We need a small tracked robot that sows a single row of wheat in our trial plots, because a tractor packs the beds and a person can't walk a seeder all day. We'd build about five a year. It should sow at 0.15 m/s or faster for 4 hours on a charge, putting down around 60 seeds a metre at 20, 30, 40 or 50 mm deep. Count on 600 N of steady pull. A snagged planting tool must take 1,500 N without bending anything. For turning, the planting end has to come at least 120 mm clear of the ground, with up to 10 kg of ballast or test kit on it.

Keep it under 700 mm wide for our alleys, 2 m long for the trailer and 150 kg for the ramp, with average ground pressure under 12 kPa. It lives in dust, mud and showers, from 0 to 40 °C. Our field chargers are 24 V and the base station works at 902 to 928 MHz. We also own 18 V stem-type tool packs (138 x 76 mm case, 26 x 24 x 60 mm stem) and want the seed metering to run from one. An emergency stop or a lost radio link must stop everything, and nothing may restart by itself.

I'd like parts and outside work to stay near $9,000 each. We have an ordinary machine and fabrication shop, and local suppliers for castings, mouldings, extrusions, cut sheet, printing, gears, springs, coatings and electronics.

The designer's answer:

**What the soil asks of it**

Two forces size the machine. Sowing takes 600 N steadily, and a snag puts 1,500 N rearward on the tool near the ground. At about 133 kg the weight is 1,300 N, so on most soil the tracks would slip before they pulled 1,500 N. I still size structure and drives for it. For the linkage I add the rated push of the lift actuator, as a safe-side case.

**Tracks with the sprocket off the ground**

A flat track with the motor at one end is simplest, but the wheel axes are only 79 mm up. A gear case with a 45 mm nose radius would then run 34 mm above the soil. I raise the sprocket to 270 mm and set it ahead of the front idler, which lifts the nose's underside to 225 mm. The two gearmotors then lie end to end ahead of the body, with 14 mm between their encoders.

One 100 mm belt outside a single plate would load its axle at least 55 mm from the plate. At motor peak that is about 4 kN x 55 mm, or 280 MPa in a 20 mm axle. Two 50 mm belts, one on each side of a 12 mm aluminium plate, put 2 kN at 26 mm on each side, or 66 MPa. The loop closes on a whole number of teeth, 120 at 20 mm pitch, or 2,400 mm. Four belts on 790 mm of ground run give 0.158 m² of contact.

The eight idlers are acetal, turned and milled. Tolerance rings hold their sealed bearings as the plastic warms and creeps. HDPE rails carry the belts between the wheels. A rail grows far more than its plate, about 2.4 mm over 380 mm and 40 K, so one screw anchors it and three sit in slots with 2.5 mm each way. A rib inside each belt runs in grooves of wheels and rails and keeps it on.

**Driving the tracks**

The pitch radius is 63.7 mm, so 1,500 N over two tracks needs 750 x 0.0637 = 48 N m a side. A bought 24 V, 200 W gearmotor gives 55 N m rated and 110 N m peak. At 25 rpm the belt runs 400 mm a turn, or 0.167 m/s. The shaft goes straight from the gearbox into both sprockets, with no chain to collect soil. At peak each aluminium sprocket takes 55 N m through a 20 mm key: 5.5 kN on 14 x 2.5 mm, about 160 MPa, which 6061-T6, at 240 MPa yield, carries.

The shaft's outer bearing sits in the track plate, 52 mm from the motor bracket. Three spigoted standoffs locate the plate. Their holes in the plate are finished in one set-up with the bearing seat, and those in the bracket with the motor seat. The rear standoffs have loose holes, so they cannot pull the bearing out of line.

**A body around the batteries**

Lithium would save mass, but the limit is 150 kg and the price aim is tight, so I use two 12 V, 38 Ah AGM batteries in series. They stand in an open bay between two steel bulkheads and two walls. The side plates are 5 mm aluminium. Two 40 x 3 mm steel tubes carry the tracks. With 1,300 N on one tube, 140 mm outside the body, the stress is 182 N m / 3,000 mm³, or 61 MPa.

The planter's pull and tilting moment go into a 50 mm square drawbar under the floor. A snag together with 900 N of down force on the press wheel makes 1,500 x 0.257 + 900 x 0.614 = 940 N m at its rear bolt. Less the 16 mm bolt hole, the tube has about 5,800 mm³ there, so it sees about 160 MPa. The front bolt is 570 mm further on and holds the moment with about 1.6 kN.

**Holding the planter level**

A single swinging arm is cheaper than a linkage, but this lift turns its links through 38 degrees, and shoe and seed meter would tilt with them. Four cranked 6 mm steel links make a parallelogram between mast and post, with bronze bushes on steel sleeves.

A self-locking 1,500 N actuator runs from the top of the mast to the foot of the post. Its rod moves 0.61 to 0.69 mm for each millimetre of lift, so it has at least about 1,500 x 0.61 = 915 N at the planter. The row unit and 10 kg of ballast weigh about 206 N. The actuator's upper pin measures load, so the controller can hold a set down force.

Ballast could be strapped to the post, but a strap can slip and drop 10 kg on a foot. It bolts instead to a 6 mm aluminium carrier across the back of the post, behind it and beside the seed cup, through two M8 holes at each end. The links reach 22 mm behind their pivots and the carrier starts at 25 mm, so they pass it at any height. Even all 10 kg on one end, 105 mm out, puts only 98 x 105 / 26 + 49 = 445 N on one of its two M6 screws.

**Cutting, dropping and gauging**

A 210 mm disc slits the soil. The shoe follows 3 mm behind it and opens the slit. Shank, seed way and runner are one piece of 20 mm wear steel. A 1,500 N snag at its foot bends the section at the lower bolt: 1,500 x 154 / 2,090 = 110 MPa. The press wheel gauges depth by which of four holes its bolt is in.

Sixteen cells at 12 rpm pass 3.2 cells a second. At three or four grains each, that is 58 to 77 seeds a metre at full speed, and the controller paces the plate by the tracks.

**Making five a year**

Forty idlers or five seed cups a year cannot pay for moulds or dies, and the price aim rules them out. Structure is laser-cut plate, folded sheet and sawn tube. Round parts are turned. The seed meter's housing and plate, the battery dock and the rear box are nylon powder prints, which allow sockets and ribs at no tooling cost. Folds have an inside radius equal to the sheet thickness. Sleeves welded through the square tubes let the bolts clamp without crushing the walls.

**Wiring and stopping**

The motor driver and controller sit in a gasketed aluminium box above and behind the motors. Fuse block, contactor and radio sit in the rear box. That one is plastic because the aerial is inside it, 100 mm from the steel bulkhead. Heavy leads run in or just above the 37 mm gap between bay wall and side plate. Planter cables hang in loops, and the meter's cable is tied along one link.

A charger clipped onto the outer battery posts would need no socket, but a slipped clip can short them and burn someone. A keyed, capped socket on the deck ahead of the batteries takes the charger's lead instead, with its own 30 A fuse on the plus post. It doesn't fit the motor driver's plug, and a mating plug for the charger's lead comes with each robot.

A relay holds itself in through the stop button and the controller's watchdog. If it drops, both tracks, the actuator and the seed meter lose power and the track brakes close. Only turning the key to start brings them back.

**Building and servicing it**

Floor, drawbar, bulkheads and bay walls go together first, then the side plates and cross tubes. The track units slide onto their standoffs. The belts go on from outside with the rear wheels slackened by 16 mm, the inner belt first, and jack screws tension them. Mast, row unit and links follow, then the batteries, from above. Two thumb screws free the seed plate and its hood for cleaning.

**Check against the brief**

- Width: met, 613 of 700 mm over the axle screws.
- Length: met, 1.71 of 2 m with the links level.
- Mass: about 133 kg by estimate, or 144 kg with the 55 Ah batteries, above the 117 kg first budgeted and only 6 kg under 150 kg, so unproven until weighed; ballast must come off for the ramp.
- Ground pressure: met as an average once the lugs have sunk in, 1,510 N with ballast and the 55 Ah batteries / 0.158 m² = 9.6 of 12 kPa.
- Speed: the belts run at 0.167 m/s, which leaves 0.15 m/s over the ground at 10 % slip. Slip under full pull is to be tested; more needs a faster gear.
- Steady pull of 600 N: the motors have ample torque, 19 of 55 N m a side. Grip, at nearly half the weight before down force unloads the tracks, is to be tested and limits that force.
- Snag of 1,500 N: the highest bending stress worked above for it is about 160 MPa, in the drawbar, against 235 MPa for its steel. To be proved by a pull test. The two mast bolts, only 38 mm apart, are the most heavily loaded joint: (1,500 x 0.209 + 900 x 0.444) / 0.038 = 19 kN each, about 170 MPa in double shear. They must be class 8.8, which takes 370.
- Depth: set from 20 to 50 mm in four steps, with 29 mm of travel left at the deepest; the press wheel's sinking is to be tested and its holes corrected.
- Lift: met, 153 mm under the disc against 120.
- Ballast of 10 kg: met, the lift carries it, with about 340 N needed from a 1,500 N actuator, and the carrier on the post holds it.
- Seed rate: to be tested with real grain.
- Seed for four hours: missed. The cup holds under 0.3 litres, about 5,000 grains or 83 m of 2,160 m, so it needs a hopper.
- Four hours: not met by this sum. 600 N x 0.167 m/s at the belts is 100 W, or about 167 W at an assumed 60 % efficiency, plus 30 W for brakes and controls. That takes about 790 of 912 Wh, but AGM gives about 85 % at this rate and 85 % of that at 0 °C, or 660 Wh. At 50 % efficiency it would take 4 x 230 = 920 Wh, or 38 x 920 / 660 = 53 Ah, so the batteries must have 55 Ah, which may add 11 kg; their usual case is about 138 mm wide and the bay 130 mm, so the bay, the leads beside it and the price have to be worked out, and the running time is to be tested. Aged to 80 %, they need 66 Ah. In AGM that may add another 7 kg and put the robot at about 151 kg, over its limit, so their size and type stay open; lithium would save the mass.
- Temperature: the rails have room for 40 K. The motor driver's heat in its closed box has to be worked out, the rest tested.
- Dust and showers: the boxes are gasketed, but the battery bay and seed cup are open and need covers. To be tested.
- Chargers: met by the 24 V supply and the keyed charging socket if they suit AGM, which is to be asked.
- Base station: the aerial covers 902 to 928 MHz; range to be tested.
- Tool packs: met by the dock; at 1 A, 4 Ah lasts just four hours, so a spare is needed.
- Emergency stop and lost link: provided in the circuit, to be tested. One welded relay or contactor could defeat it, so a second of each must be added in series.
- Price: not costed; quotes are needed before release. AGM batteries and tool-free processes serve it.

Some weak spots stay open. The tracks have no suspension, recoil spring or scraper; a trial in mud must settle which to add. The planter moves at under 20 mm/s, so at sowing speed it follows a slope of about 1 in 8 and rides over or through a sharper clod; a faster actuator has to be worked out.

**The batteries are unfinished**

The model that follows still has the 38 Ah batteries. With them it stops short of four hours, and that holds up its release, as do the missing hopper, covers and second relay and contactor.

design.py (build123d, millimetres) builds the pieces and their assembly, and ends with product, the parts list, where each made piece names the folder of its shop programs. Its other words: bodies: what moves as one, the first standing still; joins: how the copies of a body hold; joints: a tree, each at 0 in the pose drawn; stops: copies that meet at the end of a range; loops: pins that close a linkage; couples: gears, screws, belts and cables; rolls: how it runs on the floor; cables: drawn only; order: each copy with the way it comes from, and how far; show: about six seconds of the product at work; along: threaded on before the wire is fixed; digs: goes into the ground; yearly: how many are made in a year; spec: the ratings, loads, sizes and flows of such a product; drives: what moves each axis; tools: tool points with their payload. Part 1 of 4:

FILE: design.py
"""Tracked single-row planting robot: x forward, y to its left, z up, origin on the floor under the rear idlers."""

import math

from build123d import *


SIDES = RIGHT, LEFT = -1, 1
CLEAR = {3: 3.4, 4: 4.5, 5: 5.5, 6: 6.6, 8: 9, 10: 11, 12: 12.2}
CLOSE = {8: 8.4, 10: 10.5}  # ISO 273 fine, where slip would tilt the planter
CLINCH = {4: (5.4, 7.9, 2), 6: (8.7, 11, 4)}  # self-clinching nuts: hole, body, height
RIVET_NUT = {4: (6, 10, 6), 6: (9, 14, 8)}  # hole, length, thread
SINK = {3: 6.72, 6: 13.44}  # ISO 10642 heads
LEAD_IN = 0.5

GASKET_T, GASKET_SET, GASKET_W = 3, 2, 5  # closed-cell foam, squeezed by a third
COVER_GASKET_T, COVER_GASKET_SET, COVER_GASKET_W = 6, 4, 8  # thicker, to take up the scatter of folded sheet

# Every screw without a lock nut is set with thread locker, but for the two thumb screws of the seed meter.

# Tracks. Places in the side view are (x, z); "out" is measured from a track's middle plane.
GAUGE = 500
WHEEL_R, WHEEL_W, WHEEL_OUT = 62.25, 42, 11  # ISO 17396: a T20 pulley of 20 teeth is 124.5 across
TEETH, BELT_PITCH, TOOTH_H, TOOTH_TIP, TOOTH_FLANK = 20, 20, 5, 6.5, 20  # ISO 17396 T20
GAP_W, GAP_R = 11.2, 3.5  # the gaps' round roots lie 3.6 under the teeth, and let soil out at both ends
BELT_W, BELT_T, BELT_OUT, BELT_TEETH = 50, 5, 2.5, 120
PITCH_R = TEETH * BELT_PITCH / math.tau
LUGS, LUG_H, LUG_ROOT, LUG_TIP = 44, 12, 30, 14
RIB_W, RIB_H, GROOVE_W, GROOVE_R, RAIL_GROOVE = 10, 10, 11, 51, 6.5  # a notched rib inside each belt runs in grooves of wheels and rails
AXLE_Z = WHEEL_R + BELT_T + LUG_H
REAR, FRONT, DRIVE = (0, AXLE_Z), (790, AXLE_Z), (945, 270)
PLATE_T, PLATE_R, PLATE_START = 12, 54, 30
AXLE_D, AXLE_PLAY, SPACER_D, END_SCREW, END_TAP = 20, 0.02, 26, 8, 18
BIG_BEARING = (20, 42, 12, 27)  # 6004-2RS, sealed and greased: bore, outside, width, inner ring
SMALL_BEARING = (12, 28, 8, 17.1)  # 6001-2RS
SHOULDER_D, RING_D = 36, 44  # corrugated tolerance rings keep their grip on the idlers' bearings as the acetal warms and creeps
CAP_D, CAP_T = 46, 5
WEB_T, DISH_D, WEB_HOLES, WEB_HOLE_D, WEB_HOLE_R = 24, 96, 5, 22, 35
FLANGE_D, FLANGE_T, FLANGE_SCREW_R = 138, 3, 52.5
RETAINER_D, RETAINER_T, RETAINER_SCREW_R = 66, 2, 27
KEY_W, KEY_SEAT, KEY_TOP, KEY_L, GEAR_KEY_L = 6, 6.5, 12.8, 20, 45  # DIN 6885 A on a 20 mm shaft
BAR_T, BAR_W, BAR_END, BAR_RISE, BAR_BOLTS, JACK_OUT = 4, 40, 190, 28, (100, 150), 22
BAR_TAKE_UP, BAR_SLACK = 8, 16  # the slack frees the 32 mm of belt that its rib needs to pass over one wheel after another
END_GAP = 0.8  # axles end short of their stack, so that the caps always clamp it
JACK_POST = (238, AXLE_Z)
REAR_STANDOFFS = [JACK_POST, (365, 85)]
FRONT_STANDOFFS = [(636, 85), (620, 238), (825, 279)]
STANDOFF_D, JACK_POST_L = 22, 24
SPIGOT_D, SPIGOT_FIT, SPIGOT_L = 14, 0.04, (6, 7.5)  # a standoff's ends slip into the track plate and are pressed into the bracket
RAIL_X, RAIL_L, RAIL_W, RAIL_H, RAIL_RAMP, RAIL_Z, RAIL_SCREWS = 395, 630, 40, 25, 30, 34.7, (-270, -90, 110, 290)
RAIL_ANCHOR, RAIL_SLIDE = RAIL_SCREWS[1], 2.5  # one screw anchors a rail; the others are drawn snug in slots, so that it grows and shrinks freely
BRACKET_T, BRACKET_Y = 8, 184
STANDOFF_L = GAUGE / 2 - PLATE_T / 2 - BRACKET_Y - BRACKET_T
MOTOR_AXIS = (905, 298)
MOTOR_OFFSET = math.dist(DRIVE, MOTOR_AXIS)
MOTOR_LEAN = math.degrees(math.atan2(MOTOR_AXIS[1] - DRIVE[1], MOTOR_AXIS[0] - DRIVE[0]))
GEAR_R, GEAR_NOSE_R, GEAR_L, MOTOR_D, MOTOR_L, GEAR_PILOT, GEAR_SCREW_R = 62, 45, 69, 104, 165, 45, 33
ENCODER_D, ENCODER_L, ENCODER_SCREW_R = 36, 12, 23
SHAFT_GRIP = 60
CROSS_TUBES = REAR_TUBE, FRONT_TUBE = (245, 215), (716, 269)
TUBE_D, TUBE_WALL = 40, 3
COLLAR_D, COLLAR_T, COLLAR_HUB, COLLAR_L, COLLAR_SCREW_R, COLLAR_SET = 84, 8, 56, 30, 34, 20
TUBE_PIN, TUBE_PIN_TURN = (8, 55), -45  # ISO 8752 spring pin through each flange and its tube; the set screws take up the play

# Body
BODY_Y, SIDE_T, SHEET = 105, 5, 3
BODY_TOP, BODY_FOOT, SEAM, DECK_Z = 515, 168, 475, 497
BAY_REAR, BAY_FRONT, BAY_Y, BAY_TOP = 68, 560, 65, 540
FLOOR_Z, FLOOR_X, FLOOR_DROP, FLOOR_SCREW_Z, FLOOR_SCREWS = 295, (15, 665), 45, 268, (175, 340, 450, 505, 635)
BULKHEAD_FLANGE, BULKHEAD_SCREW, BULKHEAD_SCREWS = 36, 22, (320, 401, 497)
WALL_SPACERS, WALL_SPACER_D = [(222, 490), (278, 502), (278, 370), (442, 414), (442, 330)], 14
SPACER_TAP, SPACER_DRILL = 13, 15.5
CLIP_AT, CLIP_REACH, CLIP_BORE, CLIP_T = (162, 408), 14, 6, 1.5
WALL_WINDOWS = [((195, 258), (320, 465)), ((298, 422), (320, 480)), ((462, 532), (320, 480))]  # vents
OPENING, OPENING_D = (138, 414), 66
DECK_X, DECK_DROP, DECK_SCREWS = (563, 655), 36, [(590, 475), (632, 475)]
SHELF_X, SHELF_DROP, SHELF_SCREWS = (662, 768), 48, [(690, 335), (750, 335)]
GROMMET_HOLE, GROMMET_BORE, SEALED_BORE = 16, 10, 6
WALL_GROMMETS = [(150, 526), (478, 526)]
BULKHEAD_GROMMETS = [(-81, 436), (-81, 458), (-81, 480), (81, 445), (81, 475)]  # each seals on one cable
DECK_GROMMETS = [(636, -78), (636, -52)]
SQUARE, SQUARE_WALL, SQUARE_R = 50, 3, 5  # tube of drawbar, mast and post
DRAWBAR_Z, DRAWBAR_END, DRAWBAR_BOLTS = FLOOR_Z - SHEET - SQUARE / 2, 640, (40, 610)
YOKE = (40, 190, 10)  # spreads a drawbar bolt's load over the floor's width
CRUSH_D, ARM_CRUSH_D = 16, 12  # sleeves welded through the tubes, for the bolts to clamp on
BATTERY, BATTERY_X, POST_AT, POST_H = (237, 129, 205), (195.5, 432.5), (85, 30), 22  # BCI group 51
HANDLE = (120, 18, 30)  # the battery's own carry handle
PAD_T, PAD_SQUEEZE, END_PAD, END_PAD_RAMP = 10, 1, (100, 60, 9), (20, 6)  # the end pads are squeezed by 1 and lead the batteries in
BATTERY_Z = FLOOR_Z + PAD_T - PAD_SQUEEZE
BATTERY_TOP = BATTERY_Z + BATTERY[2]
CLAMP, CLAMP_SCREWS, CLAMP_SCREW_UP, CLAMP_SET = (280, 20, 12), (-120, 0, 120), 11, 2.5
BAY_MIDDLE = (BAY_REAR + BAY_FRONT) / 2
CLAMP_HOLES = [(BAY_MIDDLE + x, BATTERY_TOP + CLAMP_SCREW_UP) for x in CLAMP_SCREWS]
PLUG, PLUG_AT, PLUG_SCREWS = (48, 44, 30), (590, -72), (-12, 12)
CHARGE, CHARGE_AT, CHARGE_EARS = (40, 28, 30), (600, 0), 26
CHARGE_SCREWS = [(CHARGE_AT[0], CHARGE_AT[1] + way * CHARGE_EARS) for way in (1, -1)]
CHARGE_GROMMETS = [(14, 520), (-14, 520)]  # plus and minus, through the front bulkhead

# Front box
BOX_X, BOX_Y, BOX_Z, BOX_TOP, BOX_T = (680, 890), 150, 370, 450, 2
CORNER_LAP, CORNER_GLUE = 14, 0.3  # blocks, bedded in polyurethane sealant, close the tray's corners
BOX_SCREWS = [(x, y) for x in (702, 752) for y in (-60, 60)]
COVER_SCREWS, COVER_SCREW_UP = (715, 855), 15
COVER_PLAY = 0.5  # between each wall of the tray and the cover, for the powder coat and the scatter of the folds
CONTROLLER, CONTROLLER_AT = (86, 136, 25), (757, 72)
DRIVER, DRIVER_AT = (70, 90, 26), (757, -85)
TERMINAL, TERMINAL_AT = (48, 16, 16), (757, -18)
UNIT_INSET, PILLAR_L, PILLAR_D = 5, 10, 4.2
GLAND_HOLE, MOTOR_GLAND_HOLE = 12.4, 16.4
FLOOR_GLANDS, MOTOR_GLANDS = ([(826, s * y) for s in SIDES] for y in (24, 62))
WALL_GLANDS = [(y, 412) for y in (-78, -52, -10)]

# Rear box
CASE_X, CASE_Y, CASE_TOP, CASE_WALL, LID_T = -35, 110, 524, 3, 4
CASE_FOOT = [(CASE_X, 320), (34, 333), (BAY_REAR, 400)]
CASE_SCREWS = [(y, z) for y in (-85, 85) for z in (418, 500)]
CASE_GLANDS = [(40, 498), (72, 498)]
CASE_SEAMS, CASE_SEAM = (402, 460), (1.2, 0.6)
CASE_RIM, CASE_DRAIN = 5, 4
WALL_SEAL, LID_SEAL = ((-97, 97), (402, 521)), ((-33, 61), (-108, 108))  # outer edges of the two gaskets
LID_SCREWS = [(x, y) for x in (-23, 30) for y in (-98, 98)] + [(-23, 0), (51, 0)]
STOP_AT, STOP_HOLE, STOP_TRAVEL = (0, -70), 22.4, 4  # IEC 60947 22 mm panel hole
KEY_AT, KEY_TURN = (-5, 430), 45  # off, on and start, in the left wall
BOARD, BOARD_AT, BOARD_INSET = (64, 100, 1.6), (34, 460), 4.5
AERIAL, AERIAL_AT, AERIAL_FEED = (10, 79, 0.3), (0, 455), (4, 2)  # stuck inside the plastic rear wall, away from the steel bulkhead
CONTACTOR_AT, CONTACTOR_EARS, FUSE_AT, FUSE_EARS = (-34, 447), 26, (-34, 503), 26

# Mast and linkage
MAST_X, MAST_Z = -130, (182, 522)
POST_X, POST_Z, POST_MITRE = -490, (184, 548), 30
PIVOT_Z, PIVOT_RISE, LINK_DROP = 282, 210, 32
MAST_PIVOTS = [(MAST_X, PIVOT_Z + k * PIVOT_RISE) for k in (0, 1)]
POST_PIVOTS = [(POST_X, z - LINK_DROP) for _, z in MAST_PIVOTS]
LINK_T, LINK_W, LINK_Y, LINK_KNEE, LINK_BEND = 6, 44, 33, (-195, 38), 120
PIN_HOLE, JOURNAL_D, BUSH_D, BUSH_L, BUSH_FLANGE, END_PLAY = 10.2, 16, 20, 6.5, 1.5, 0.15
WIDE_WASHER = (10.5, 30, 2.5)  # ISO 7093, wider than the bush, so that it keeps the link on
HITCH_T = 6
EYE_PIN, EYE_THREAD = (10, 35), (8, 13)  # ISO 7379 shoulder screw
LOAD_PEG, LOAD_PEG_D = 10, 3  # keeps the load pin in the mast's eye from turning
HITCH_BOLTS = [(MAST_X, 200), (MAST_X, 238), (-75, DRAWBAR_Z), (-10, DRAWBAR_Z)]
LUG_T, LUG_Y, LUG_REACH, LUG_R = 6, 11, 27, 14
MAST_EYE, POST_EYE = (MAST_X - SQUARE / 2 - LUG_REACH, 505), (POST_X + SQUARE / 2 + LUG_REACH, 262)
MAST_CAP = (66, 50, 4)
CLEAT, CLEAT_Z, CLEAT_SCREWS = (24, 50, 70), 482, (-24, 24)
RELAY_AHEAD = 10  # the actuator driver stands ahead of the mast's axis, clear of the raised disc guard
RELAY_BOX, RELAY_AT, RELAY_EARS = (70, 76, 48), (MAST_X + RELAY_AHEAD, 388), 47
ACTUATOR_L = math.dist(MAST_EYE, POST_EYE)
ACTUATOR_LEAN = math.degrees(math.atan2(POST_EYE[1] - MAST_EYE[1], POST_EYE[0] - MAST_EYE[0]))
STROKE, ROD_D, ROD_L, PISTON_L, EYE_W, WORM_X, WORM_REACH = (-100, 50), 25, 220, 10, 20, 54, 185  # the shoe goes from 155 above the ground to 80 below
METER_CABLE_D, TIE_W, TIE_T, TIE_ALONG = 6, 4.8, 1.2, (70, 105)  # ties on the upper left link, from its front and its rear pivot

# Row unit
DISC, DISC_D, DISC_T, DISC_BEVEL, DISC_LAND = (-328, 105), 210, 3, 20, 0.4
HUB_D, HUB_L, HUB_FLANGE_D, HUB_FLANGE_T, HUB_SCREW_R, HUB_SPACER_D = 38, 34, 76, 7, 29, 16
GUARD, GUARD_R, GUARD_ARC, CHEEK_T, BAND_R, BAND_T = (-315, 120), 138, (18, 140), 4, 132, 2
CHEEK_Y = SQUARE / 2 - CHEEK_T
ARM_T, STRAP_T = 6, 4
ARM_BOLTS = [(POST_X - 13, 212), (POST_X + 13, 212), (POST_X + 13, 188)]
STRAP_SCREW = (-491, 154)
GUARD_SCREWS = [(-400, 196), (-362, 206)]
PRESS_D, PRESS_W, SHOE_Z = 125, 40, 2
SOWING_DEPTHS, WHEEL_X, WHEEL_STEP = (20, 30, 40, 50), -529, 15  # the press wheel gauges the depth, by the hole that its bolt is in
WHEEL_HOLES = [(WHEEL_X - k * WHEEL_STEP, SHOE_Z + depth + PRESS_D / 2) for k, depth in enumerate(SOWING_DEPTHS)]
PRESS_WHEEL = WHEEL_HOLES[1]
METER_X, CUP_D, CUP_WALL, CUP_H, CUP_FLOOR, CUP_FLOOR_T = -615, 136, 3, 63, 30, 4
TABLE_Z, TABLE_T, TABLE_END, TABLE_Y, UPRIGHT_T, UPRIGHT_Y, UPRIGHT_TOP = 232, 12, -688, 70, 10, 28, 345
UPRIGHT_SCREWS = (305, 330)
CUP_SCREW_R, CUP_SCREW_TURN = 58, 60
CELLS, CELL_D, CELL_R, CELL_PLATE_T, CELL_PLATE_GAP = 16, 7, 55, 5, 0.6  # three or four grains a cell: 70 a metre at full speed
CELL_FOOT_D, KNOB_D, KNOB_H = 8.5, 24, 12  # the cells widen downward, so that no grain hangs in them
DRIVER_HEX, DRIVER_L, PLATE_PLAY = 14, 9, 0.8
WORM_SCREWS, WORM_TURN, WORM_SHAFT, WORM_FLAT = [(x, y) for x in (-9, 24) for y in (-9, 9)], 225, 14, 2.5
HOOD_ARC, HOOD_H, HOOD_REACH, HOOD_SKIRT, HOOD_ROOF = 22, 12, 8, 3, 7
HOOD_ARM_W, HOOD_ARM_T, HOOD_SCREW_R = 16, 5, 75
LEAD_NOTCH, LEAD_NOTCH_TURN = (6, 9), -82
WIPER_T, WIPER_FREE, WIPER_GAP = 2, 4, 0.2
SEED_D, SEED_WALL, SEED_L, SEED_SLOPE, SEED_DROP_X, SEED_FOOT, SEED_START = 16, 2, 121, 40, -448, 16, 6
SHOE_T, SHOE_REAR, SHOE_NECK, SHOE_TOP, SHOE_GAP = 20, -458, -463, 225, 3  # shank, seed way and runner in one; it opens the disc's slit to a furrow
SHOE_BEAK, SHOE_LAND, SHOE_RAMP, SHOE_WEDGE = 236, 2, 15, 13  # the runner starts close behind the disc and rides over stones
SHOE_SOCKET, SHOE_LOBE = 40, 12
SHOE_BOLTS, SHOE_SPACER_D, SHOE_SPIGOT_L = [(-449, 212), (-449, 164)], 24, 8
CHUTE = (METER_X + CELL_R, 215)
PACK, PACK_AT, PACK_TILT, STEM, STEM_X, LATCH_Y = (138, 76, 52), (-533, 565), 16, (26, 24, 60), -39, 30
DOCK_T, DOCK_PLUG, DOCK_BOLT_Z = 10, 34, 530
SPEED_BOX, SPEED_Z, SPEED_SCREWS = (46, 56, 38), 520, (-14, 14)
CARRIER, CARRIER_Z, CARRIER_SCREWS, BALLAST_HOLES = (290, 36, 6), 368, (-13, 13), (-125, -85, 85, 125)  # behind the post, where no link reaches


def polar(radius, degrees, centre=(0, 0)):
    return centre[0] + radius * math.cos(math.radians(degrees)), centre[1] + radius * math.sin(math.radians(degrees))


def ring_of(radius, count, start=0, centre=(0, 0)):
    return [polar(radius, start + 360 * k / count, centre) for k in range(count)]


def corners(size, inset, centre=(0, 0)):
    return [(centre[0] + i * (size[0] / 2 - inset), centre[1] + j * (size[1] / 2 - inset)) for i in (-1, 1) for j in (-1, 1)]


def band(*circles):
    """The face inside a taut string round circles (x, y, r), listed anticlockwise."""
    ways = [math.degrees(math.atan2(b[1] - a[1], b[0] - a[0]) - math.acos((a[2] - b[2]) / math.dist(a[:2], b[:2]))) for a, b in zip(circles, circles[1:] + circles[:1])]
    edges = []
    for k, (c, way) in enumerate(zip(circles, ways)):
        before, after = ways[k - 1], circles[(k + 1) % len(circles)]
        edges.append(Edge.make_three_point_arc(polar(c[2], before, c), polar(c[2], before + (way - before) % 360 / 2, c), polar(c[2], way, c)))
        edges.append(Edge.make_line(polar(c[2], way, c), polar(after[2], way, after)))
    return Face(Wire(edges))


def outline(*points):
    """A polygon of corners (x, y) or (x, y, radius)."""
    spans = []
    for a, b, c in zip(points[-1:] + points[:-1], points, points[1:] + points[:1]):
        tip = Vector(*b[:2])
        u, v = (Vector(*a[:2]) - tip).normalized(), (Vector(*c[:2]) - tip).normalized()
        half, r = math.radians(u.get_angle(v)) / 2, b[2] if len(b) > 2 else 0
        spans.append((tip + u * (r / math.tan(half)), tip + (u + v).normalized() * (r / math.sin(half) - r), tip + v * (r / math.tan(half))) if r else (tip,))
    arcs = [Edge.make_three_point_arc(*span) for span in spans if len(span) > 1]
    face = Face(Wire(arcs + [Edge.make_line(a[-1], b[0]) for a, b in zip(spans, spans[1:] + spans[:1])]))
    return face if face.normal_at().Z > 0 else -face


def section(points):
    """The half section (r, z) of a round piece, ready to revolve about Z."""
    return Plane.XZ * outline(*points)


def sleeve(outside, bore, length, edge=LEAD_IN):
    """Half section of a plain sleeve with broken outer edges."""
    return [(bore / 2, 0), (outside / 2 - edge, 0), (outside / 2, edge), (outside / 2, length - edge), (outside / 2 - edge, length), (bore / 2, length)]


def flange(start, end, height, t):
    """Folds a flange up from the flat's edge start-end, which has the flat on its left; inside radius t."""
    way = Vector(*end) - Vector(*start)
    plane = Plane(origin=start, x_dir=way.cross(Vector(0, 0, 1)), z_dir=-way)
    edges = [Edge.make_three_point_arc((0, 0), polar(2 * t, -45, (0, 2 * t)), (2 * t, 2 * t)), Edge.make_three_point_arc((0, t), polar(t, -45, (0, 2 * t)), (t, 2 * t))]
    edges += [Edge.make_line(a, b) for a, b in (((2 * t, 2 * t), (2 * t, height)), ((2 * t, height), (t, height)), ((t, height), (t, 2 * t)), ((0, t), (0, 0)))]
    extrude(plane * Face(Wire(edges)), amount=way.length, dir=way.normalized())


def holes(points, d, plane=Plane.XY, depth=None):
    """Round holes at points of a plane: right through, or to a depth under it."""
    with Locations(*[plane.location * Pos(*p) for p in points]):
        Cylinder(d / 2, depth or 2000, align=(Align.CENTER, Align.CENTER, Align.MAX if depth else Align.CENTER), mode=Mode.SUBTRACT)


def block(x, y, z, mode=Mode.ADD):
    """A box between the limits x, y and z."""
    with Locations((x[0], y[0], z[0])):
        Box(x[1] - x[0], y[1] - y[0], z[1] - z[0], align=Align.MIN, mode=mode)


def rod(d, z, centre=(0, 0), plane=Plane.XY, mode=Mode.ADD):
    """A cylinder between the limits z, square to a plane."""
    with Locations(plane.location * Pos(*centre, (z[0] + z[1]) / 2)):
        Cylinder(d / 2, z[1] - z[0], mode=mode)


def gasket(x, y, width=GASKET_W, t=GASKET_T, radius=2):
    """A frame of foam, its outer edge between the limits x and y."""
    with BuildPart() as part:
        with BuildSketch():
            with Locations((sum(x) / 2, sum(y) / 2)):
                RectangleRounded(x[1] - x[0], y[1] - y[0], radius)
                RectangleRounded(x[1] - x[0] - 2 * width, y[1] - y[0] - 2 * width, 1, mode=Mode.SUBTRACT)
        extrude(amount=t)
    return part.part


def radial(degrees, z):
    return Plane(origin=(0, 0, z), z_dir=(*polar(1, degrees), 0))


def turned(points):
    with BuildPart() as part:
        revolve(section(points), Axis.Z)
    return part.part


# ---------------------------------------------------------------- standard parts

HEX = {4: (7, 2.8, 3.2), 6: (10, 4, 5.2), 8: (13, 5.3, 6.8), 10: (16, 6.4, 8.4), 12: (18, 7.5, 10.8), 16: (24, 10, 14.8)}  # across flats, head, nut
WASHER = {5: (5.3, 10, 1), 6: (6.4, 12, 1.6), 8: (8.4, 16, 1.6)}
HEADS = {"ISO4762": {3: (5.5, 3, 2.5), 4: (7, 4, 3), 5: (8.5, 5, 4), 6: (10, 6, 5), 8: (13, 8, 6), 10: (16, 10, 8)},
         "ISO7380": {3: (5.7, 1.65, 2), 4: (7.6, 2.2, 2.5), 5: (9.5, 2.75, 3), 6: (10.5, 3.3, 4), 8: (14, 4.4, 5)},
         "ISO10642": {3: (SINK[3], 0, 2), 6: (SINK[6], 0, 4)}, "ISO4026": {4: (4, 0, 2), 8: (8, 0, 4)}}  # diameter, height, key


def hexagon(flats, z):
    with BuildSketch(Plane.XY.offset(z)) as sketch:
        RegularPolygon(flats / 2, 6, major_radius=False)
    return sketch.sketch


def make_screw(name):
    standard, size = name.split()
    d, length = (int(n) for n in size[1:].split("x"))
    shank = [(0, -length), (0.4 * d, -length), (d / 2, 0.1 * d - length)]
    with BuildPart() as part:
        if standard == "ISO4017":
            revolve(section(shank + [(d / 2, 0), (0, 0)]), Axis.Z)
            extrude(hexagon(HEX[d][0], 0), amount=HEX[d][1])
        else:
            head, high, key = HEADS[standard][d]
            shape = {"ISO4762": [(d / 2, 0), (head / 2, 0), (head / 2, 0.9 * high), (0.45 * head, high)],
                     "ISO7380": [(d / 2, 0), (head / 2, 0), (head / 2, 0.6 * high, 0.5 * high), (0.7 * key, high)],
                     "ISO10642": [(d / 2, (d - head) / 2), (head / 2, 0)], "ISO4026": [(d / 2, 0)]}[standard]
            revolve(section(shank + shape + [(0, high)]), Axis.Z)
            extrude(hexagon(key, high), amount=-0.4 * d, mode=Mode.SUBTRACT)
    return part.part


def make_nut(d, high=None, collar=0.0, flats=None):
    flats, high = flats or HEX[d][0], high or HEX[d][2]
    with BuildPart() as part:
        extrude(hexagon(flats, 0), amount=high)
        if collar:
            rod(0.93 * flats, (high, high + collar))
        holes([(0, 0)], d)
    return part.part


def make_ring(outside, bore, z):
    return turned([(bore / 2, z[0]), (outside / 2, z[0]), (outside / 2, z[1]), (bore / 2, z[1])])


def make_standard(name):
    """Screws, nuts, washers, inserts and pressed-in pillars by their standard's name."""
    standard, size = name.split()
    d, *length = (float(n) for n in size[1:].split("x"))
    match standard:
        case "ISO4032":
            return make_nut(d)
        case "ISO4035":
            return make_nut(d, d / 2)
        case "ISO10511":
            return make_nut(d, collar=max(0.3 * d, 1.8))
        case "ISO7089":
            return make_ring(WASHER[d][1], WASHER[d][0], (0, WASHER[d][2]))
        case "INSERT":
            return make_ring(d + 1, d, (-length[0], 0))
        case "STANDOFF":
            return make_ring(PILLAR_D, d, (0, length[0]))
        case "CLINCH":
            shank, body, high = CLINCH[d]
            return turned([(d / 2, -0.9), (shank / 2, -0.9), (shank / 2, 0), (body / 2, 0), (body / 2, high), (d / 2, high)])
        case "STUD":
            return turned([(0, 0), (d / 2, 0), (d / 2, length[0]), (0, length[0])])
    return make_screw(name)


def make_rivet_nut(d):
    outside, length, thread = RIVET_NUT[d]  # the bulge behind the wall is left off
    return turned([(d / 2 + 0.3, 0), (d / 2 + 0.3, thread - length), (d / 2, thread - length), (d / 2, -length), (outside / 2, -length), (outside / 2, 0)])


def make_pivot_washer():
    return make_ring(WIDE_WASHER[1], WIDE_WASHER[0], (0, WIDE_WASHER[2]))


def make_eye_bolt():
    (d, shoulder), (thread, more), (head, high, key) = EYE_PIN, EYE_THREAD, (16, 7, 5)
    with BuildPart() as part:
        rod(head, (0, high))
        rod(d - 0.02, (-shoulder, 0))
        rod(thread, (-shoulder - more, -shoulder))
        extrude(hexagon(key, high), amount=-4, mode=Mode.SUBTRACT)
    return part.part


def make_load_pin():
    """A shoulder pin with strain gauges; its amplifier is in the head."""
    (d, shoulder), (thread, more) = EYE_PIN, EYE_THREAD
    with BuildPart() as part:
        extrude(band((0, 0, 9), (LOAD_PEG, 0, 4)), amount=11)
        rod(LOAD_PEG_D - 0.2, (-4, 0), (LOAD_PEG, 0))
        rod(d - 0.02, (-shoulder, 0))
        rod(thread, (-shoulder - more, -shoulder))
    return part.part


FLANGED = (22, 2, 15)  # M10 flange bolts and nuts: flange, its thickness, across flats
STANDOFF_BOLT_L, JACK_BOLT_L, FLANGE_NUT_H = 90, 120, 13


def make_flange_bolt(length):
    with BuildPart() as part:
        revolve(section([(0, -length), (4, -length), (5, 1 - length), (5, 0), (FLANGED[0] / 2, 0), (FLANGED[0] / 2, FLANGED[1]), (0, FLANGED[1])]), Axis.Z)
        extrude(hexagon(FLANGED[2], 0), amount=8.6)
    return part.part


def make_flange_nut():
    with BuildPart() as part:
        rod(FLANGED[0], (0, FLANGED[1]))
        extrude(hexagon(FLANGED[2], 0), amount=FLANGE_NUT_H - 3)
        rod(FLANGED[2] - 1, (0, FLANGE_NUT_H))
        holes([(0, 0)], 10)
    return part.part


HOOD_SCREW, PLATE_SCREW = (4, 10), (3, 20)


def make_thumb_screw(d, length):
    head, high = 4 * d, d - 0.5  # DIN 653
    return turned([(0, -length), (0.4 * d, -length), (d / 2, 0.1 * d - length), (d / 2, 0), (head / 2, 0), (head / 2, high - 0.4), (head / 2 - 0.4, high), (0, high)])


def make_tube_pin():
    return turned([(r, z - TUBE_PIN[1] / 2) for r, z in sleeve(TUBE_PIN[0], TUBE_PIN[0] - 3, TUBE_PIN[1])])


def make_cable_clip():
    ring = Plane.YZ.offset(-5)
    with BuildPart() as part:
        block((-5, 5), (-5, CLIP_REACH), (0, CLIP_T))
        rod(CLIP_BORE + 2 * CLIP_T + 0.4, (0, 10), (CLIP_REACH, CLIP_BORE / 2 + CLIP_T + 0.2), ring)
        holes([(CLIP_REACH, CLIP_BORE / 2 + CLIP_T + 0.2)], CLIP_BORE, ring)
        holes([(0, 0)], CLEAR[4])
    return part.part


def make_bearing_inner(size):
    return make_ring(size[3], size[0], (0, size[2]))


def make_bearing_outer(size):
    return make_ring(size[1], size[3] + 0.6, (0, size[2]))


def make_tolerance_ring():
    return make_ring(RING_D, BIG_BEARING[1] - 0.02, (0, BIG_BEARING[2]))  # its waves are left off


def make_key(length):
    with BuildPart() as part:
        with BuildSketch():
            SlotOverall(length, KEY_W)
        extrude(amount=KEY_W)
    return part.part


def make_gland(d):
    flats, cap, high, bore = {12: (15, 16.6, 22, 6.5), 16: (19, 21.2, 25, 10)}[d]
    with BuildPart() as part:
        revolve(section([(0, -8), (d / 2, -8), (d / 2, 5.5), (cap / 2, 5.5), (cap / 2, high - 5), (d / 2, high), (0, high)]), Axis.Z)
        extrude(hexagon(flats, 0), amount=3.5)
        holes([(0, 0)], bore)
    return part.part


def make_grommet(hole, way, t):
    bore, groove = way / 2, hole / 2
    barb, lip = groove + 0.7, groove + 2
    return turned([(bore, -2), (groove - 0.5, -2), (barb, -0.5), (barb, 0), (groove, 0), (groove, t), (lip, t), (lip, t + 1.5), (bore, t + 1.5)])


# ---------------------------------------------------------------- tracks

LOOP = [REAR, FRONT, DRIVE]
RUNS = [(math.dist(a, b), math.degrees(math.atan2(b[1] - a[1], b[0] - a[0])) % 360) for a, b in zip(LOOP, LOOP[1:] + LOOP[:1])]
BELT_L = sum(length for length, _ in RUNS) + math.tau * PITCH_R
RIB_Z = BELT_OUT + BELT_W / 2 - WHEEL_OUT


def on_belt(s):
    """The point of the belt's inner face s along its pitch line, the way out there, and the wheel that it lies on."""
    for k, (length, way) in enumerate(RUNS):
        if s <= length:
            return polar(WHEEL_R, way - 90, polar(s, way, LOOP[k])), way - 90, None
        s, wheel = s - length, LOOP[(k + 1) % 3]
        wrap = math.radians((RUNS[(k + 1) % 3][1] - way) % 360) * PITCH_R
        if s <= wrap:
            out = way - 90 + math.degrees(s / PITCH_R)
            return polar(WHEEL_R, out, wheel), out, wheel
        s -= wrap


BELT_TOOTH_PLACES = [on_belt((k + 0.5) * BELT_L / BELT_TEETH) for k in range(BELT_TEETH)]
PHASE = {wheel: out for _, out, wheel in BELT_TOOTH_PLACES if wheel}


def make_belt():
    """Corded T20 timing belt with a guide rib inside and lugs outside."""
    loop = lambda r: band(*[(*centre, r) for centre in LOOP])
    lug = outline((1, -LUG_ROOT / 2 - 2), (BELT_T + LUG_H, -LUG_TIP / 2), (BELT_T + LUG_H, LUG_TIP / 2), (1, LUG_ROOT / 2 + 2))
    root = TOOTH_TIP / 2 + (TOOTH_H + 1) * math.tan(math.radians(TOOTH_FLANK))
    tooth = outline((1, -root), (1, root), (-TOOTH_H, TOOTH_TIP / 2), (-TOOTH_H, -TOOTH_TIP / 2))
    with BuildPart() as part:
        with BuildSketch():
            add(loop(WHEEL_R + BELT_T))
            with Locations(*[Location(p, out) for p, out, _ in (on_belt((k + 0.4) * BELT_L / LUGS) for k in range(LUGS))]):
                add(lug)
            add(loop(WHEEL_R), mode=Mode.SUBTRACT)
            with Locations(*[Location(p, out) for p, out, _ in BELT_TOOTH_PLACES]):
                add(tooth)
        extrude(amount=BELT_W)
        with BuildSketch(Plane.XY.offset((BELT_W - RIB_W) / 2)):
            add(loop(WHEEL_R + 1))
            add(loop(WHEEL_R - RIB_H), mode=Mode.SUBTRACT)
        extrude(amount=RIB_W)
    return part.part


def bore_step(d, z, way):
    """The mouth of a bore at height z with its lead-in; way is the side that the metal lies on."""
    return [(d / 2 + LEAD_IN, z), (d / 2, z + way * LEAD_IN)]


RIM = [(WHEEL_R - LEAD_IN, 0), (WHEEL_R, LEAD_IN), (WHEEL_R, RIB_Z - GROOVE_W / 2), (GROOVE_R, RIB_Z - GROOVE_W / 2), (GROOVE_R, RIB_Z + GROOVE_W / 2),
       (WHEEL_R, RIB_Z + GROOVE_W / 2), (WHEEL_R, WHEEL_W - LEAD_IN), (WHEEL_R - LEAD_IN, WHEEL_W)]
SEAT_W = BIG_BEARING[2]
IDLER_SEAT = RING_D - 0.09
IDLER = RIM + [(CAP_D / 2 + 1, WHEEL_W), (CAP_D / 2 + 1, 3 * SEAT_W), *bore_step(IDLER_SEAT, 3 * SEAT_W, -1), (IDLER_SEAT / 2, 2 * SEAT_W), (SHOULDER_D / 2, 2 * SEAT_W),
               (SHOULDER_D / 2, SEAT_W), (IDLER_SEAT / 2, SEAT_W), *bore_step(IDLER_SEAT, 0, 1)[::-1]]
SPROCKET = RIM + [(DISH_D / 2, WHEEL_W), (DISH_D / 2, WEB_T), *bore_step(AXLE_D, WEB_T, -1), *bore_step(AXLE_D, 0, 1)[::-1]]
FLANGE_SCREWS = ring_of(FLANGE_SCREW_R, WEB_HOLES, 180 / TEETH)
FLANGE_TAP = 9
GAP_CENTRE = WHEEL_R - (GAP_W / 2 - GAP_R / math.cos(math.radians(TOOTH_FLANK))) / math.tan(math.radians(TOOTH_FLANK))


def tooth_gaps():
    mouth = GAP_R + (WHEEL_R + 3 - GAP_CENTRE) * math.sin(math.radians(TOOTH_FLANK))
    with BuildSketch() as sketch:
        with PolarLocations(0, TEETH):
            add(band((GAP_CENTRE, 0, GAP_R), (WHEEL_R + 3, 0, mouth)))
    extrude(sketch.sketch, amount=WHEEL_W, mode=Mode.SUBTRACT)


def make_idler():
    with BuildPart() as part:
        revolve(section(IDLER), Axis.Z)
        tooth_gaps()
    return part.part


def make_sprocket():
    with BuildPart() as part:
        revolve(section(SPROCKET), Axis.Z)
        tooth_gaps()
        holes(ring_of(WEB_HOLE_R, WEB_HOLES, 180), WEB_HOLE_D)
        holes(FLANGE_SCREWS, 3, Plane.XY.offset(WHEEL_W), FLANGE_TAP + 3)
        block((0, KEY_TOP), (-KEY_W / 2, KEY_W / 2), (0, WEB_T), Mode.SUBTRACT)
    return part.part


def make_sprocket_flange():
    with BuildPart() as part:
        rod(FLANGE_D, (0, FLANGE_T))
        holes([(0, 0)], DISH_D - 2)
        with Locations(*[(*p, FLANGE_T) for p in FLANGE_SCREWS]):
            CounterSinkHole(CLEAR[3] / 2, SINK[3] / 2, counter_sink_angle=90)
    return part.part


AXLE_HALF = WHEEL_OUT + 3 * SEAT_W - END_GAP
SHAFT_R = (AXLE_D - AXLE_PLAY) / 2
AXLE = [(0, -AXLE_HALF), (SHAFT_R - LEAD_IN, -AXLE_HALF), (SHAFT_R, LEAD_IN - AXLE_HALF), (SHAFT_R, AXLE_HALF - LEAD_IN), (SHAFT_R - LEAD_IN, AXLE_HALF), (0, AXLE_HALF)]
SHAFT_SHOULDER, SHAFT_END, GEAR_FACE = -WHEEL_OUT - WEB_T, WHEEL_OUT + WEB_T - END_GAP, BRACKET_Y - GAUGE / 2
SHAFT_START = GEAR_FACE - SHAFT_GRIP
DRIVE_SHAFT = [(0, SHAFT_START), (SHAFT_R - LEAD_IN, SHAFT_START), (SHAFT_R, SHAFT_START + LEAD_IN), (SHAFT_R, GEAR_FACE + 4), (SPACER_D / 2, GEAR_FACE + 4),
               (SPACER_D / 2, SHAFT_SHOULDER), (SHAFT_R, SHAFT_SHOULDER), (SHAFT_R, SHAFT_END - LEAD_IN), (SHAFT_R - LEAD_IN, SHAFT_END), (0, SHAFT_END)]
KEYS = [(GEAR_FACE - SHAFT_GRIP / 2, GEAR_KEY_L), (0.5 - WHEEL_OUT - WEB_T / 2, KEY_L), (WHEEL_OUT + WEB_T / 2 - 0.5, KEY_L)]
END_DRILL = END_TAP + 4
AXLE_SPACER = sleeve(SPACER_D, AXLE_D + 0.2, SEAT_W)
AXLE_COLLAR = sleeve(SPACER_D, AXLE_D + 0.2, WHEEL_OUT - PLATE_T / 2)
AXLE_CAP = [(CLEAR[8] / 2, 0), (SPACER_D / 2, 0), (SPACER_D / 2, 2), (CAP_D / 2, 2), (CAP_D / 2, CAP_T - LEAD_IN), (CAP_D / 2 - LEAD_IN, CAP_T), (CLEAR[8] / 2, CAP_T)]
SLIP_R, PRESS_R, STANDOFF_END = (SPIGOT_D - SPIGOT_FIT) / 2, (SPIGOT_D + SPIGOT_FIT) / 2, STANDOFF_L + SPIGOT_L[1]
STANDOFF = [(CLOSE[10] / 2, -SPIGOT_L[0]), (SLIP_R - LEAD_IN, -SPIGOT_L[0]), (SLIP_R, LEAD_IN - SPIGOT_L[0]), *sleeve(STANDOFF_D, 2 * SLIP_R, STANDOFF_L)[:-1],
            (PRESS_R, STANDOFF_L), (PRESS_R, STANDOFF_END - LEAD_IN), (PRESS_R - LEAD_IN, STANDOFF_END), (CLOSE[10] / 2, STANDOFF_END)]
JACK_SLEEVE = sleeve(STANDOFF_D, CLEAR[10], JACK_POST_L)
SHIM_T = WHEEL_OUT - PLATE_T / 2 - BAR_T


def make_axle():
    with BuildPart() as part:
        revolve(section(AXLE), Axis.Z)
        for way in (1, -1):
            holes([(0, 0)], END_SCREW, Plane(origin=(0, 0, way * AXLE_HALF), z_dir=(0, 0, way)), END_DRILL)
    return part.part


def make_drive_shaft():
    with BuildPart() as part:
        revolve(section(DRIVE_SHAFT), Axis.Z)
        holes([(0, 0)], END_SCREW, Plane.XY.offset(SHAFT_END), END_DRILL)
        with BuildSketch(Plane.YZ.offset(KEY_SEAT)):
            for middle, length in KEYS:
                with Locations((0, middle)):
                    SlotOverall(length + 0.2, KEY_W, rotation=90)
        extrude(amount=KEY_W, mode=Mode.SUBTRACT)
    return part.part


def make_axle_spacer():
    return turned(AXLE_SPACER)


def make_axle_collar():
    return turned(AXLE_COLLAR)


def make_axle_cap():
    return turned(AXLE_CAP)


def make_axle_shim():
    return make_ring(SPACER_D, AXLE_D + 0.3, (0, SHIM_T))


def make_standoff():
    return turned(STANDOFF)


def make_jack_post():
    return turned(JACK_SLEEVE)


RETAINER_SCREWS = {way: ring_of(RETAINER_SCREW_R, 3, 90 - 90 * way, DRIVE) for way in (1, -1)}
RAIL_HOLES = [(RAIL_X + way * x, RAIL_Z) for way in (1, -1) for x in RAIL_SCREWS]
PLATE_SEAT, GEAR_SEAT = BIG_BEARING[1] - 0.02, GEAR_PILOT + 0.02
REAR_HOLE = SPIGOT_D + 0.5  # only the front standoffs locate the plate, so that its bearing lies in line with the gearmotor


def make_track_plate():
    slope, corner = math.radians(RUNS[2][1] - 180), 10
    x = PLATE_START + corner
    with BuildPart() as part:
        extrude(band((x, AXLE_Z - PLATE_R + corner, corner), (*FRONT, PLATE_R), (*DRIVE, PLATE_R),
                     (x, AXLE_Z + x * math.tan(slope) + (PLATE_R - corner) / math.cos(slope), corner)), amount=PLATE_T)
        with Locations((*DRIVE, PLATE_T)):
            CounterSinkHole(PLATE_SEAT / 2, PLATE_SEAT / 2 + LEAD_IN, counter_sink_angle=90)
        holes([FRONT], AXLE_D)
        holes(FRONT_STANDOFFS, SPIGOT_D)
        holes(REAR_STANDOFFS, REAR_HOLE)
        holes([(x, AXLE_Z) for x in BAR_BOLTS], CLEAR[8])
        holes(RAIL_HOLES, 6)
        holes(RETAINER_SCREWS[1] + RETAINER_SCREWS[-1], 4)
    return part.part


def make_bearing_retainer():
    with BuildPart() as part:
        rod(RETAINER_D, (0, RETAINER_T))
        holes([(0, 0)], SHOULDER_D)
        holes(ring_of(RETAINER_SCREW_R, 3), CLEAR[4])
    return part.part


def make_tension_bar():
    end, half = BAR_END - 2 * BAR_T, BAR_W / 2
    with BuildPart() as part:
        with BuildSketch():
            Circle(half)
            Rectangle(end, BAR_W, align=(Align.MIN, Align.CENTER))
            Circle(AXLE_D / 2, mode=Mode.SUBTRACT)
            with Locations(*[(x + (BAR_TAKE_UP - BAR_SLACK) / 2, 0) for x in BAR_BOLTS]):
                SlotCenterToCenter(BAR_TAKE_UP + BAR_SLACK, CLEAR[8], mode=Mode.SUBTRACT)
        extrude(amount=BAR_T)
        flange((end, -half), (end, half), BAR_RISE, BAR_T)
        holes([(0, JACK_OUT - PLATE_T / 2)], 8, Plane.YZ.offset(BAR_END), BAR_T)
    return part.part


RAIL_RIB = RIB_Z + WHEEL_OUT - PLATE_T / 2
RAIL_SLOTS = [x for x in RAIL_SCREWS if x != RAIL_ANCHOR]


def make_slide_rail():
    ramp = RAIL_H / 2 * math.tan(math.radians(RAIL_RAMP))
    with BuildPart() as part:
        extrude(outline((ramp - RAIL_L / 2, -RAIL_H / 2), (RAIL_L / 2 - ramp, -RAIL_H / 2), (RAIL_L / 2 + ramp, RAIL_H / 2), (-ramp - RAIL_L / 2, RAIL_H / 2)),
                amount=RAIL_W)
        block((-RAIL_L, RAIL_L), (-RAIL_H, RAIL_GROOVE - RAIL_H / 2), (RAIL_RIB - GROOVE_W / 2, RAIL_RIB + GROOVE_W / 2), Mode.SUBTRACT)
        with Locations((RAIL_ANCHOR, 0, RAIL_W)):
            CounterSinkHole(CLEAR[6] / 2, SINK[6] / 2, counter_sink_angle=90)
        with BuildSketch():
            with Locations(*[(x, 0) for x in RAIL_SLOTS]):
                SlotCenterToCenter(2 * RAIL_SLIDE, CLEAR[6])
        extrude(amount=RAIL_W, mode=Mode.SUBTRACT)
        mouths = part.faces().sort_by(Axis.Z)[-1].inner_wires().filter_by(lambda mouth: len(mouth.edges()) > 1)
        chamfer(mouths.edges(), (SINK[6] - CLEAR[6]) / 2)
    return part.part


def collar_screws(tube):
    return ring_of(COLLAR_SCREW_R, 4, 45, tube)


GEAR_SCREWS = ring_of(GEAR_SCREW_R, 4, MOTOR_LEAN + 45, DRIVE)


def make_front_bracket():
    low, high, _ = FRONT_STANDOFFS
    with BuildPart() as part:
        extrude(band((*low, 20), (*DRIVE, GEAR_NOSE_R), (*MOTOR_AXIS, GEAR_R), (*FRONT_TUBE, COLLAR_D / 2), (*high, 20)), amount=BRACKET_T)
        extrude(outline((645, 112, 10), (830, 215, 10), (640, 215, 10)), amount=BRACKET_T, mode=Mode.SUBTRACT)  # lightening window
        holes([DRIVE], GEAR_SEAT)
        holes(GEAR_SCREWS, CLEAR[6])
        holes(FRONT_STANDOFFS, SPIGOT_D)
        holes(collar_screws(FRONT_TUBE), 6)
    return part.part


def make_rear_bracket():
    with BuildPart() as part:
        extrude(band(*[(*p, 20) for p in REAR_STANDOFFS], (*REAR_TUBE, COLLAR_D / 2)), amount=BRACKET_T)
        holes(REAR_STANDOFFS, SPIGOT_D)
        holes(collar_screws(REAR_TUBE), 6)
    return part.part


TUBE_BORE = TUBE_D + 0.2
TUBE_FLANGE = [(COLLAR_D / 2 - LEAD_IN, 0), (COLLAR_D / 2, LEAD_IN), (COLLAR_D / 2, COLLAR_T), (COLLAR_HUB / 2, COLLAR_T), (COLLAR_HUB / 2, COLLAR_L - 1),
               (COLLAR_HUB / 2 - 1, COLLAR_L),
               *bore_step(TUBE_BORE, COLLAR_L, -1), *bore_step(TUBE_BORE, 0, 1)[::-1]]


def make_tube_flange():
    with BuildPart() as part:
        revolve(section(TUBE_FLANGE), Axis.Z)
        holes(collar_screws((0, 0)), CLEAR[6])
        for way in ((1, 0, 0), (0, 1, 0)):
            rod(8, (0, COLLAR_HUB), plane=Plane(origin=(0, 0, COLLAR_SET), z_dir=way), mode=Mode.SUBTRACT)
        holes([(0, 0)], TUBE_PIN[0], radial(TUBE_PIN_TURN, COLLAR_SET))
    return part.part


TUBE_PIN_Y = [s * y for s in SIDES for y in (BODY_Y + SIDE_T + COLLAR_SET, BRACKET_Y - COLLAR_SET)]


def make_cross_tube():
    with BuildPart() as part:
        rod(TUBE_D, (-BRACKET_Y, BRACKET_Y))
        holes([(0, 0)], TUBE_D - 2 * TUBE_WALL)
        for y in TUBE_PIN_Y:
            holes([(0, 0)], TUBE_PIN[0], radial(TUBE_PIN_TURN, y))
    return part.part


GEAR_TAP, OUTPUT_D = 14, 34
ENCODER_SCREWS = [(MOTOR_OFFSET, way * ENCODER_SCREW_R) for way in (1, -1)]


def make_gearmotor():
    """Gear case, motor and spring-applied brake; the origin is on the output axis, in the mounting face."""
    axis, brake = (MOTOR_OFFSET, 0), 18 - MOTOR_L
    with BuildPart() as part:
        extrude(band((0, 0, GEAR_NOSE_R), (*axis, GEAR_R)), amount=-GEAR_L)
        chamfer(part.edges().group_by(Axis.Z)[0], 3)
        rod(GEAR_PILOT, (0, 3))
        rod(MOTOR_D - 6, (-GEAR_L - 4, -GEAR_L), axis)
        rod(MOTOR_D, (brake, -GEAR_L - 4), axis)
        rod(MOTOR_D - 20, (-MOTOR_L, brake), axis)
        holes([(0, 0)], OUTPUT_D + 0.1, Plane.XY.offset(3), SHAFT_GRIP + 7)
        rod(OUTPUT_D + 8.1, (-40.1, -19.9), mode=Mode.SUBTRACT)
        holes(ring_of(GEAR_SCREW_R, 4, 45), 6, Plane.XY, GEAR_TAP)
        holes([(x, -y) for x, y in ENCODER_SCREWS], 3, Plane(origin=(0, 0, -MOTOR_L), x_dir=(1, 0, 0), z_dir=(0, 0, -1)), 8)
    return part.part


def make_gearmotor_output():
    with BuildPart() as part:
        rod(OUTPUT_D, (-SHAFT_GRIP - 3.9, 2))
        rod(OUTPUT_D + 8, (-40, -20))
        holes([(0, 0)], AXLE_D)
        block((0, KEY_TOP), (-KEY_W / 2, KEY_W / 2), (-GEAR_L, 2), Mode.SUBTRACT)
    return part.part


def make_encoder():
    with BuildPart() as part:
        with BuildSketch():
            SlotCenterToCenter(2 * ENCODER_SCREW_R, 10, rotation=90)
        extrude(amount=2)
        rod(ENCODER_D, (0, ENCODER_L))
        holes([(0, y) for _, y in ENCODER_SCREWS], CLEAR[3])
    return part.part


# ---------------------------------------------------------------- body

SIDE_SCREWS = ([(x, FLOOR_SCREW_Z) for x in FLOOR_SCREWS] + [(x, z) for x in (BAY_REAR + BULKHEAD_SCREW, BAY_FRONT - BULKHEAD_SCREW) for z in BULKHEAD_SCREWS]
               + DECK_SCREWS + SHELF_SCREWS)


def make_rear_side_plate():
    with BuildPart() as part:
        extrude(outline((BAY_REAR + 0.5, BODY_TOP, 2), (BAY_REAR + 0.5, CASE_FOOT[2][1] - 1, 20), (CASE_FOOT[1][0] + 1, CASE_FOOT[1][1] - 1), (5, 284, 3), (160, 252, 15),
                        (195, BODY_FOOT, 15), (SEAM - 1, BODY_FOOT, 2), (SEAM - 1, BODY_TOP, 2)), amount=SIDE_T)
        holes([OPENING], OPENING_D)
        holes([REAR_TUBE], TUBE_D + 1)
        holes([p for p in SIDE_SCREWS if p[0] < SEAM] + WALL_SPACERS + collar_screws(REAR_TUBE), CLEAR[6])
    return part.part


def make_front_side_plate():
    nose, step = SHELF_X[1] + 2, BOX_X[0] - 2
    with BuildPart() as part:
        extrude(outline((SEAM + 1, BODY_FOOT, 2), (700, BODY_FOOT, 30), (nose, 235, 30), (nose, BOX_Z, 3), (step, BOX_Z), (step, DECK_Z + 3, 40), (582, DECK_Z + 3, 3),
                        (578, 488, 5),
                        (554, 488, 5), (550, BODY_TOP, 3), (SEAM + 1, BODY_TOP, 2)), amount=SIDE_T)
        holes([FRONT_TUBE], TUBE_D + 1)
        holes([p for p in SIDE_SCREWS if p[0] > SEAM] + collar_screws(FRONT_TUBE), CLEAR[6])
    return part.part


FLAT_Y = BODY_Y - 2 * SHEET
ACROSS = Plane(origin=(0, 0, 0), x_dir=(1, 0, 0), z_dir=(0, -1, 0))  # holes along y, placed by (x, z)

ALONG = Plane.YZ  # holes along x, placed by (y, z)


def channel(x, drop, top, screws):
    """A channel between the side plates, lying on its back, with holes for their clinch nuts."""
    block(x, (-FLAT_Y, FLAT_Y), (0, SHEET))
    flange((x[0], -FLAT_Y), (x[1], -FLAT_Y), drop, SHEET)
    flange((x[1], FLAT_Y), (x[0], FLAT_Y), drop, SHEET)
    holes([(at, top - z) for at, z in screws], CLINCH[6][0], ACROSS)


def make_floor():
    with BuildPart() as part:
        channel(FLOOR_X, FLOOR_DROP, FLOOR_Z, [(x, FLOOR_SCREW_Z) for x in FLOOR_SCREWS])
        holes([(x, 0) for x in DRAWBAR_BOLTS], CLEAR[10])
        holes([(x, y) for x in BATTERY_X for y in (-82, 82)], 12)  # drains
    return part.part


def make_deck():
    with BuildPart() as part:
        channel(DECK_X, DECK_DROP, DECK_Z, DECK_SCREWS)
        holes([(x, -y) for x, y in DECK_GROMMETS], GROMMET_HOLE)
        holes([(PLUG_AT[0] + x, -PLUG_AT[1]) for x in PLUG_SCREWS] + [(x, -y) for x, y in CHARGE_SCREWS], CLINCH[4][0])
    return part.part


def make_nose_shelf():
    with BuildPart() as part:
        channel(SHELF_X, SHELF_DROP, BOX_Z, SHELF_SCREWS)
        holes(BOX_SCREWS, CLINCH[6][0])
    return part.part


BULKHEAD_TOP, BAY_RIM, LID_TOP = BODY_TOP - 3, BAY_Y + SHEET, CASE_TOP + LID_T


def bulkhead(*shoulder):
    """An end wall of the battery bay, placed by (y, z), with its flanges toward the batteries; shoulder leads from a flange's top to the bay's rim."""
    low, high = FLOOR_Z + 4, BULKHEAD_TOP
    half = [(90, FLOOR_Z), (90, low), (FLAT_Y, low), (FLAT_Y, high), *shoulder, (BAY_RIM, BAY_TOP, 2)]
    extrude(outline(*half, *[(-y, *rest) for y, *rest in half[::-1]]), amount=SHEET)
    flange((FLAT_Y, low), (FLAT_Y, high), BULKHEAD_FLANGE, SHEET)
    flange((-FLAT_Y, high), (-FLAT_Y, low), BULKHEAD_FLANGE, SHEET)
    holes([(z, BULKHEAD_SCREW) for z in BULKHEAD_SCREWS], CLINCH[6][0], ALONG)


BOARD_SCREWS = corners(BOARD, BOARD_INSET, BOARD_AT)
CONTACTOR_SCREWS = [(CONTACTOR_AT[0] + way * CONTACTOR_EARS, CONTACTOR_AT[1]) for way in (1, -1)]
FUSE_SCREWS = [(FUSE_AT[0] + way * FUSE_EARS, FUSE_AT[1]) for way in (1, -1)]


def make_rear_bulkhead():
    with BuildPart() as part:
        seal = WALL_SEAL[0][1]
        bulkhead((seal, BULKHEAD_TOP), (seal, LID_TOP, 2), (BAY_RIM, LID_TOP))
        holes(BULKHEAD_GROMMETS, GROMMET_HOLE)
        holes(CASE_SCREWS, CLEAR[5])
        holes(BOARD_SCREWS, PILLAR_D)
        holes(CONTACTOR_SCREWS + FUSE_SCREWS, CLINCH[4][0])
    return part.part


def make_front_bulkhead():
    with BuildPart() as part:
        bulkhead((BAY_RIM, BULKHEAD_TOP))
        holes([(-y, z) for y, z in CHARGE_GROMMETS], GROMMET_HOLE)
    return part.part


def make_bay_wall():
    rear, front = BAY_REAR + SHEET + 0.5, BAY_FRONT - SHEET - 0.5
    with BuildPart() as part:
        extrude(outline((rear, FLOOR_Z, 2), (front, FLOOR_Z, 2), (front, BAY_TOP, 2), (rear, BAY_TOP, 2)), amount=SHEET)
        for (x0, x1), (z0, z1) in WALL_WINDOWS:
            extrude(outline((x0, z0, 15), (x1, z0, 15), (x1, z1, 15), (x0, z1, 15)), amount=SHEET, mode=Mode.SUBTRACT)
        with BuildSketch():
            with Locations(*CLAMP_HOLES):
                SlotCenterToCenter(2 * CLAMP_SET, CLEAR[5], rotation=90)
        extrude(amount=SHEET, mode=Mode.SUBTRACT)
        holes(WALL_SPACERS, 6)
        holes([CLIP_AT], 4)
        holes(WALL_GROMMETS, GROMMET_HOLE)
    return part.part


WALL_SPACER_L = BODY_Y - BAY_Y - SHEET
WALL_SPACER = sleeve(WALL_SPACER_D, 0, WALL_SPACER_L)


def make_wall_spacer():
    with BuildPart() as part:
        revolve(section(WALL_SPACER), Axis.Z)
        for z, way in ((WALL_SPACER_L, 1), (0, -1)):
            holes([(0, 0)], 6, Plane(origin=(0, 0, z), z_dir=(0, 0, way)), SPACER_DRILL)
    return part.part


def make_battery_pad():
    with BuildPart() as part:
        with BuildSketch():
            RectangleRounded(BAY_FRONT - BAY_REAR - 2 * SHEET - 2, 2 * BAY_Y - 2, 5)
        extrude(amount=PAD_T)
    return part.part


END_PAD_SECTION = [(-END_PAD[1] / 2, 0), (END_PAD[1] / 2, 0), (END_PAD[1] / 2, END_PAD[2] - END_PAD_RAMP[1]), (END_PAD[1] / 2 - END_PAD_RAMP[0], END_PAD[2]),
                   (-END_PAD[1] / 2, END_PAD[2])]


def make_end_pad():
    with BuildPart() as part:
        extrude(ALONG * outline(*END_PAD_SECTION), amount=END_PAD[0] / 2, both=True)
    return part.part


def make_battery_clamp():
    with BuildPart() as part:
        block((-CLAMP[0] / 2, CLAMP[0] / 2), (0, CLAMP[1]), (0, CLAMP[2]))
        holes([(x, CLAMP_SCREW_UP) for x in CLAMP_SCREWS], 5)
    return part.part


POST_D = 17  # SAE battery post


def make_battery():
    length, width, height = BATTERY
    with BuildPart() as part:
        with BuildSketch():
            RectangleRounded(length - 4, width - 4, 14)
        extrude(amount=height - 22)
        with BuildSketch(Plane.XY.offset(height - 22)):
            RectangleRounded(length, width, 8)
        extrude(amount=22)
        chamfer(part.edges().group_by(Axis.Z)[-1], 1.5)
        for way in (1, -1):
            rod(POST_D, (height, height + POST_H), (way * POST_AT[0], POST_AT[1]))
        half, top = HANDLE[0] / 2, height + HANDLE[2]
        extrude(ACROSS * outline((-half, height), (10 - half, height), (12 - half, top - 7, 6), (half - 12, top - 7, 6), (half - 10, height), (half, height),
                                 (half - 4, top, 12), (4 - half, top, 12)), amount=HANDLE[1] / 2, both=True)
    return part.part


def make_battery_terminal():
    """A quick-release post clamp inside its red boot; the lead leaves along x."""
    with BuildPart() as part:
        with BuildSketch(Plane.XY.offset(4)):
            with Locations((7, 0)):
                RectangleRounded(44, 30, 9)
        extrude(amount=30)
        fillet(part.edges().group_by(Axis.Z)[-1], 6)
        rod(POST_D, (0, POST_H + 1), mode=Mode.SUBTRACT)
    return part.part


def make_power_plug():
    with BuildPart() as part:
        with BuildSketch():
            RectangleRounded(*PLUG[:2], 5)
        extrude(amount=PLUG[2])
        chamfer(part.edges().group_by(Axis.Z)[-1], 2)
        block((-0.5, 0.5), (-PLUG[1], PLUG[1]), (PLUG[2] - 2, PLUG[2]), Mode.SUBTRACT)
        holes([(x, 0) for x in PLUG_SCREWS], CLEAR[4])
    return part.part


def square_tube(z):
    with BuildSketch(Plane.XY.offset(z[0])) as sketch:
        RectangleRounded(SQUARE, SQUARE, SQUARE_R)
        RectangleRounded(SQUARE - 2 * SQUARE_WALL, SQUARE - 2 * SQUARE_WALL, SQUARE_R - SQUARE_WALL, mode=Mode.SUBTRACT)
    extrude(sketch.sketch, amount=z[1] - z[0])


DRAWBAR_X = (MAST_X + SQUARE / 2, DRAWBAR_END)
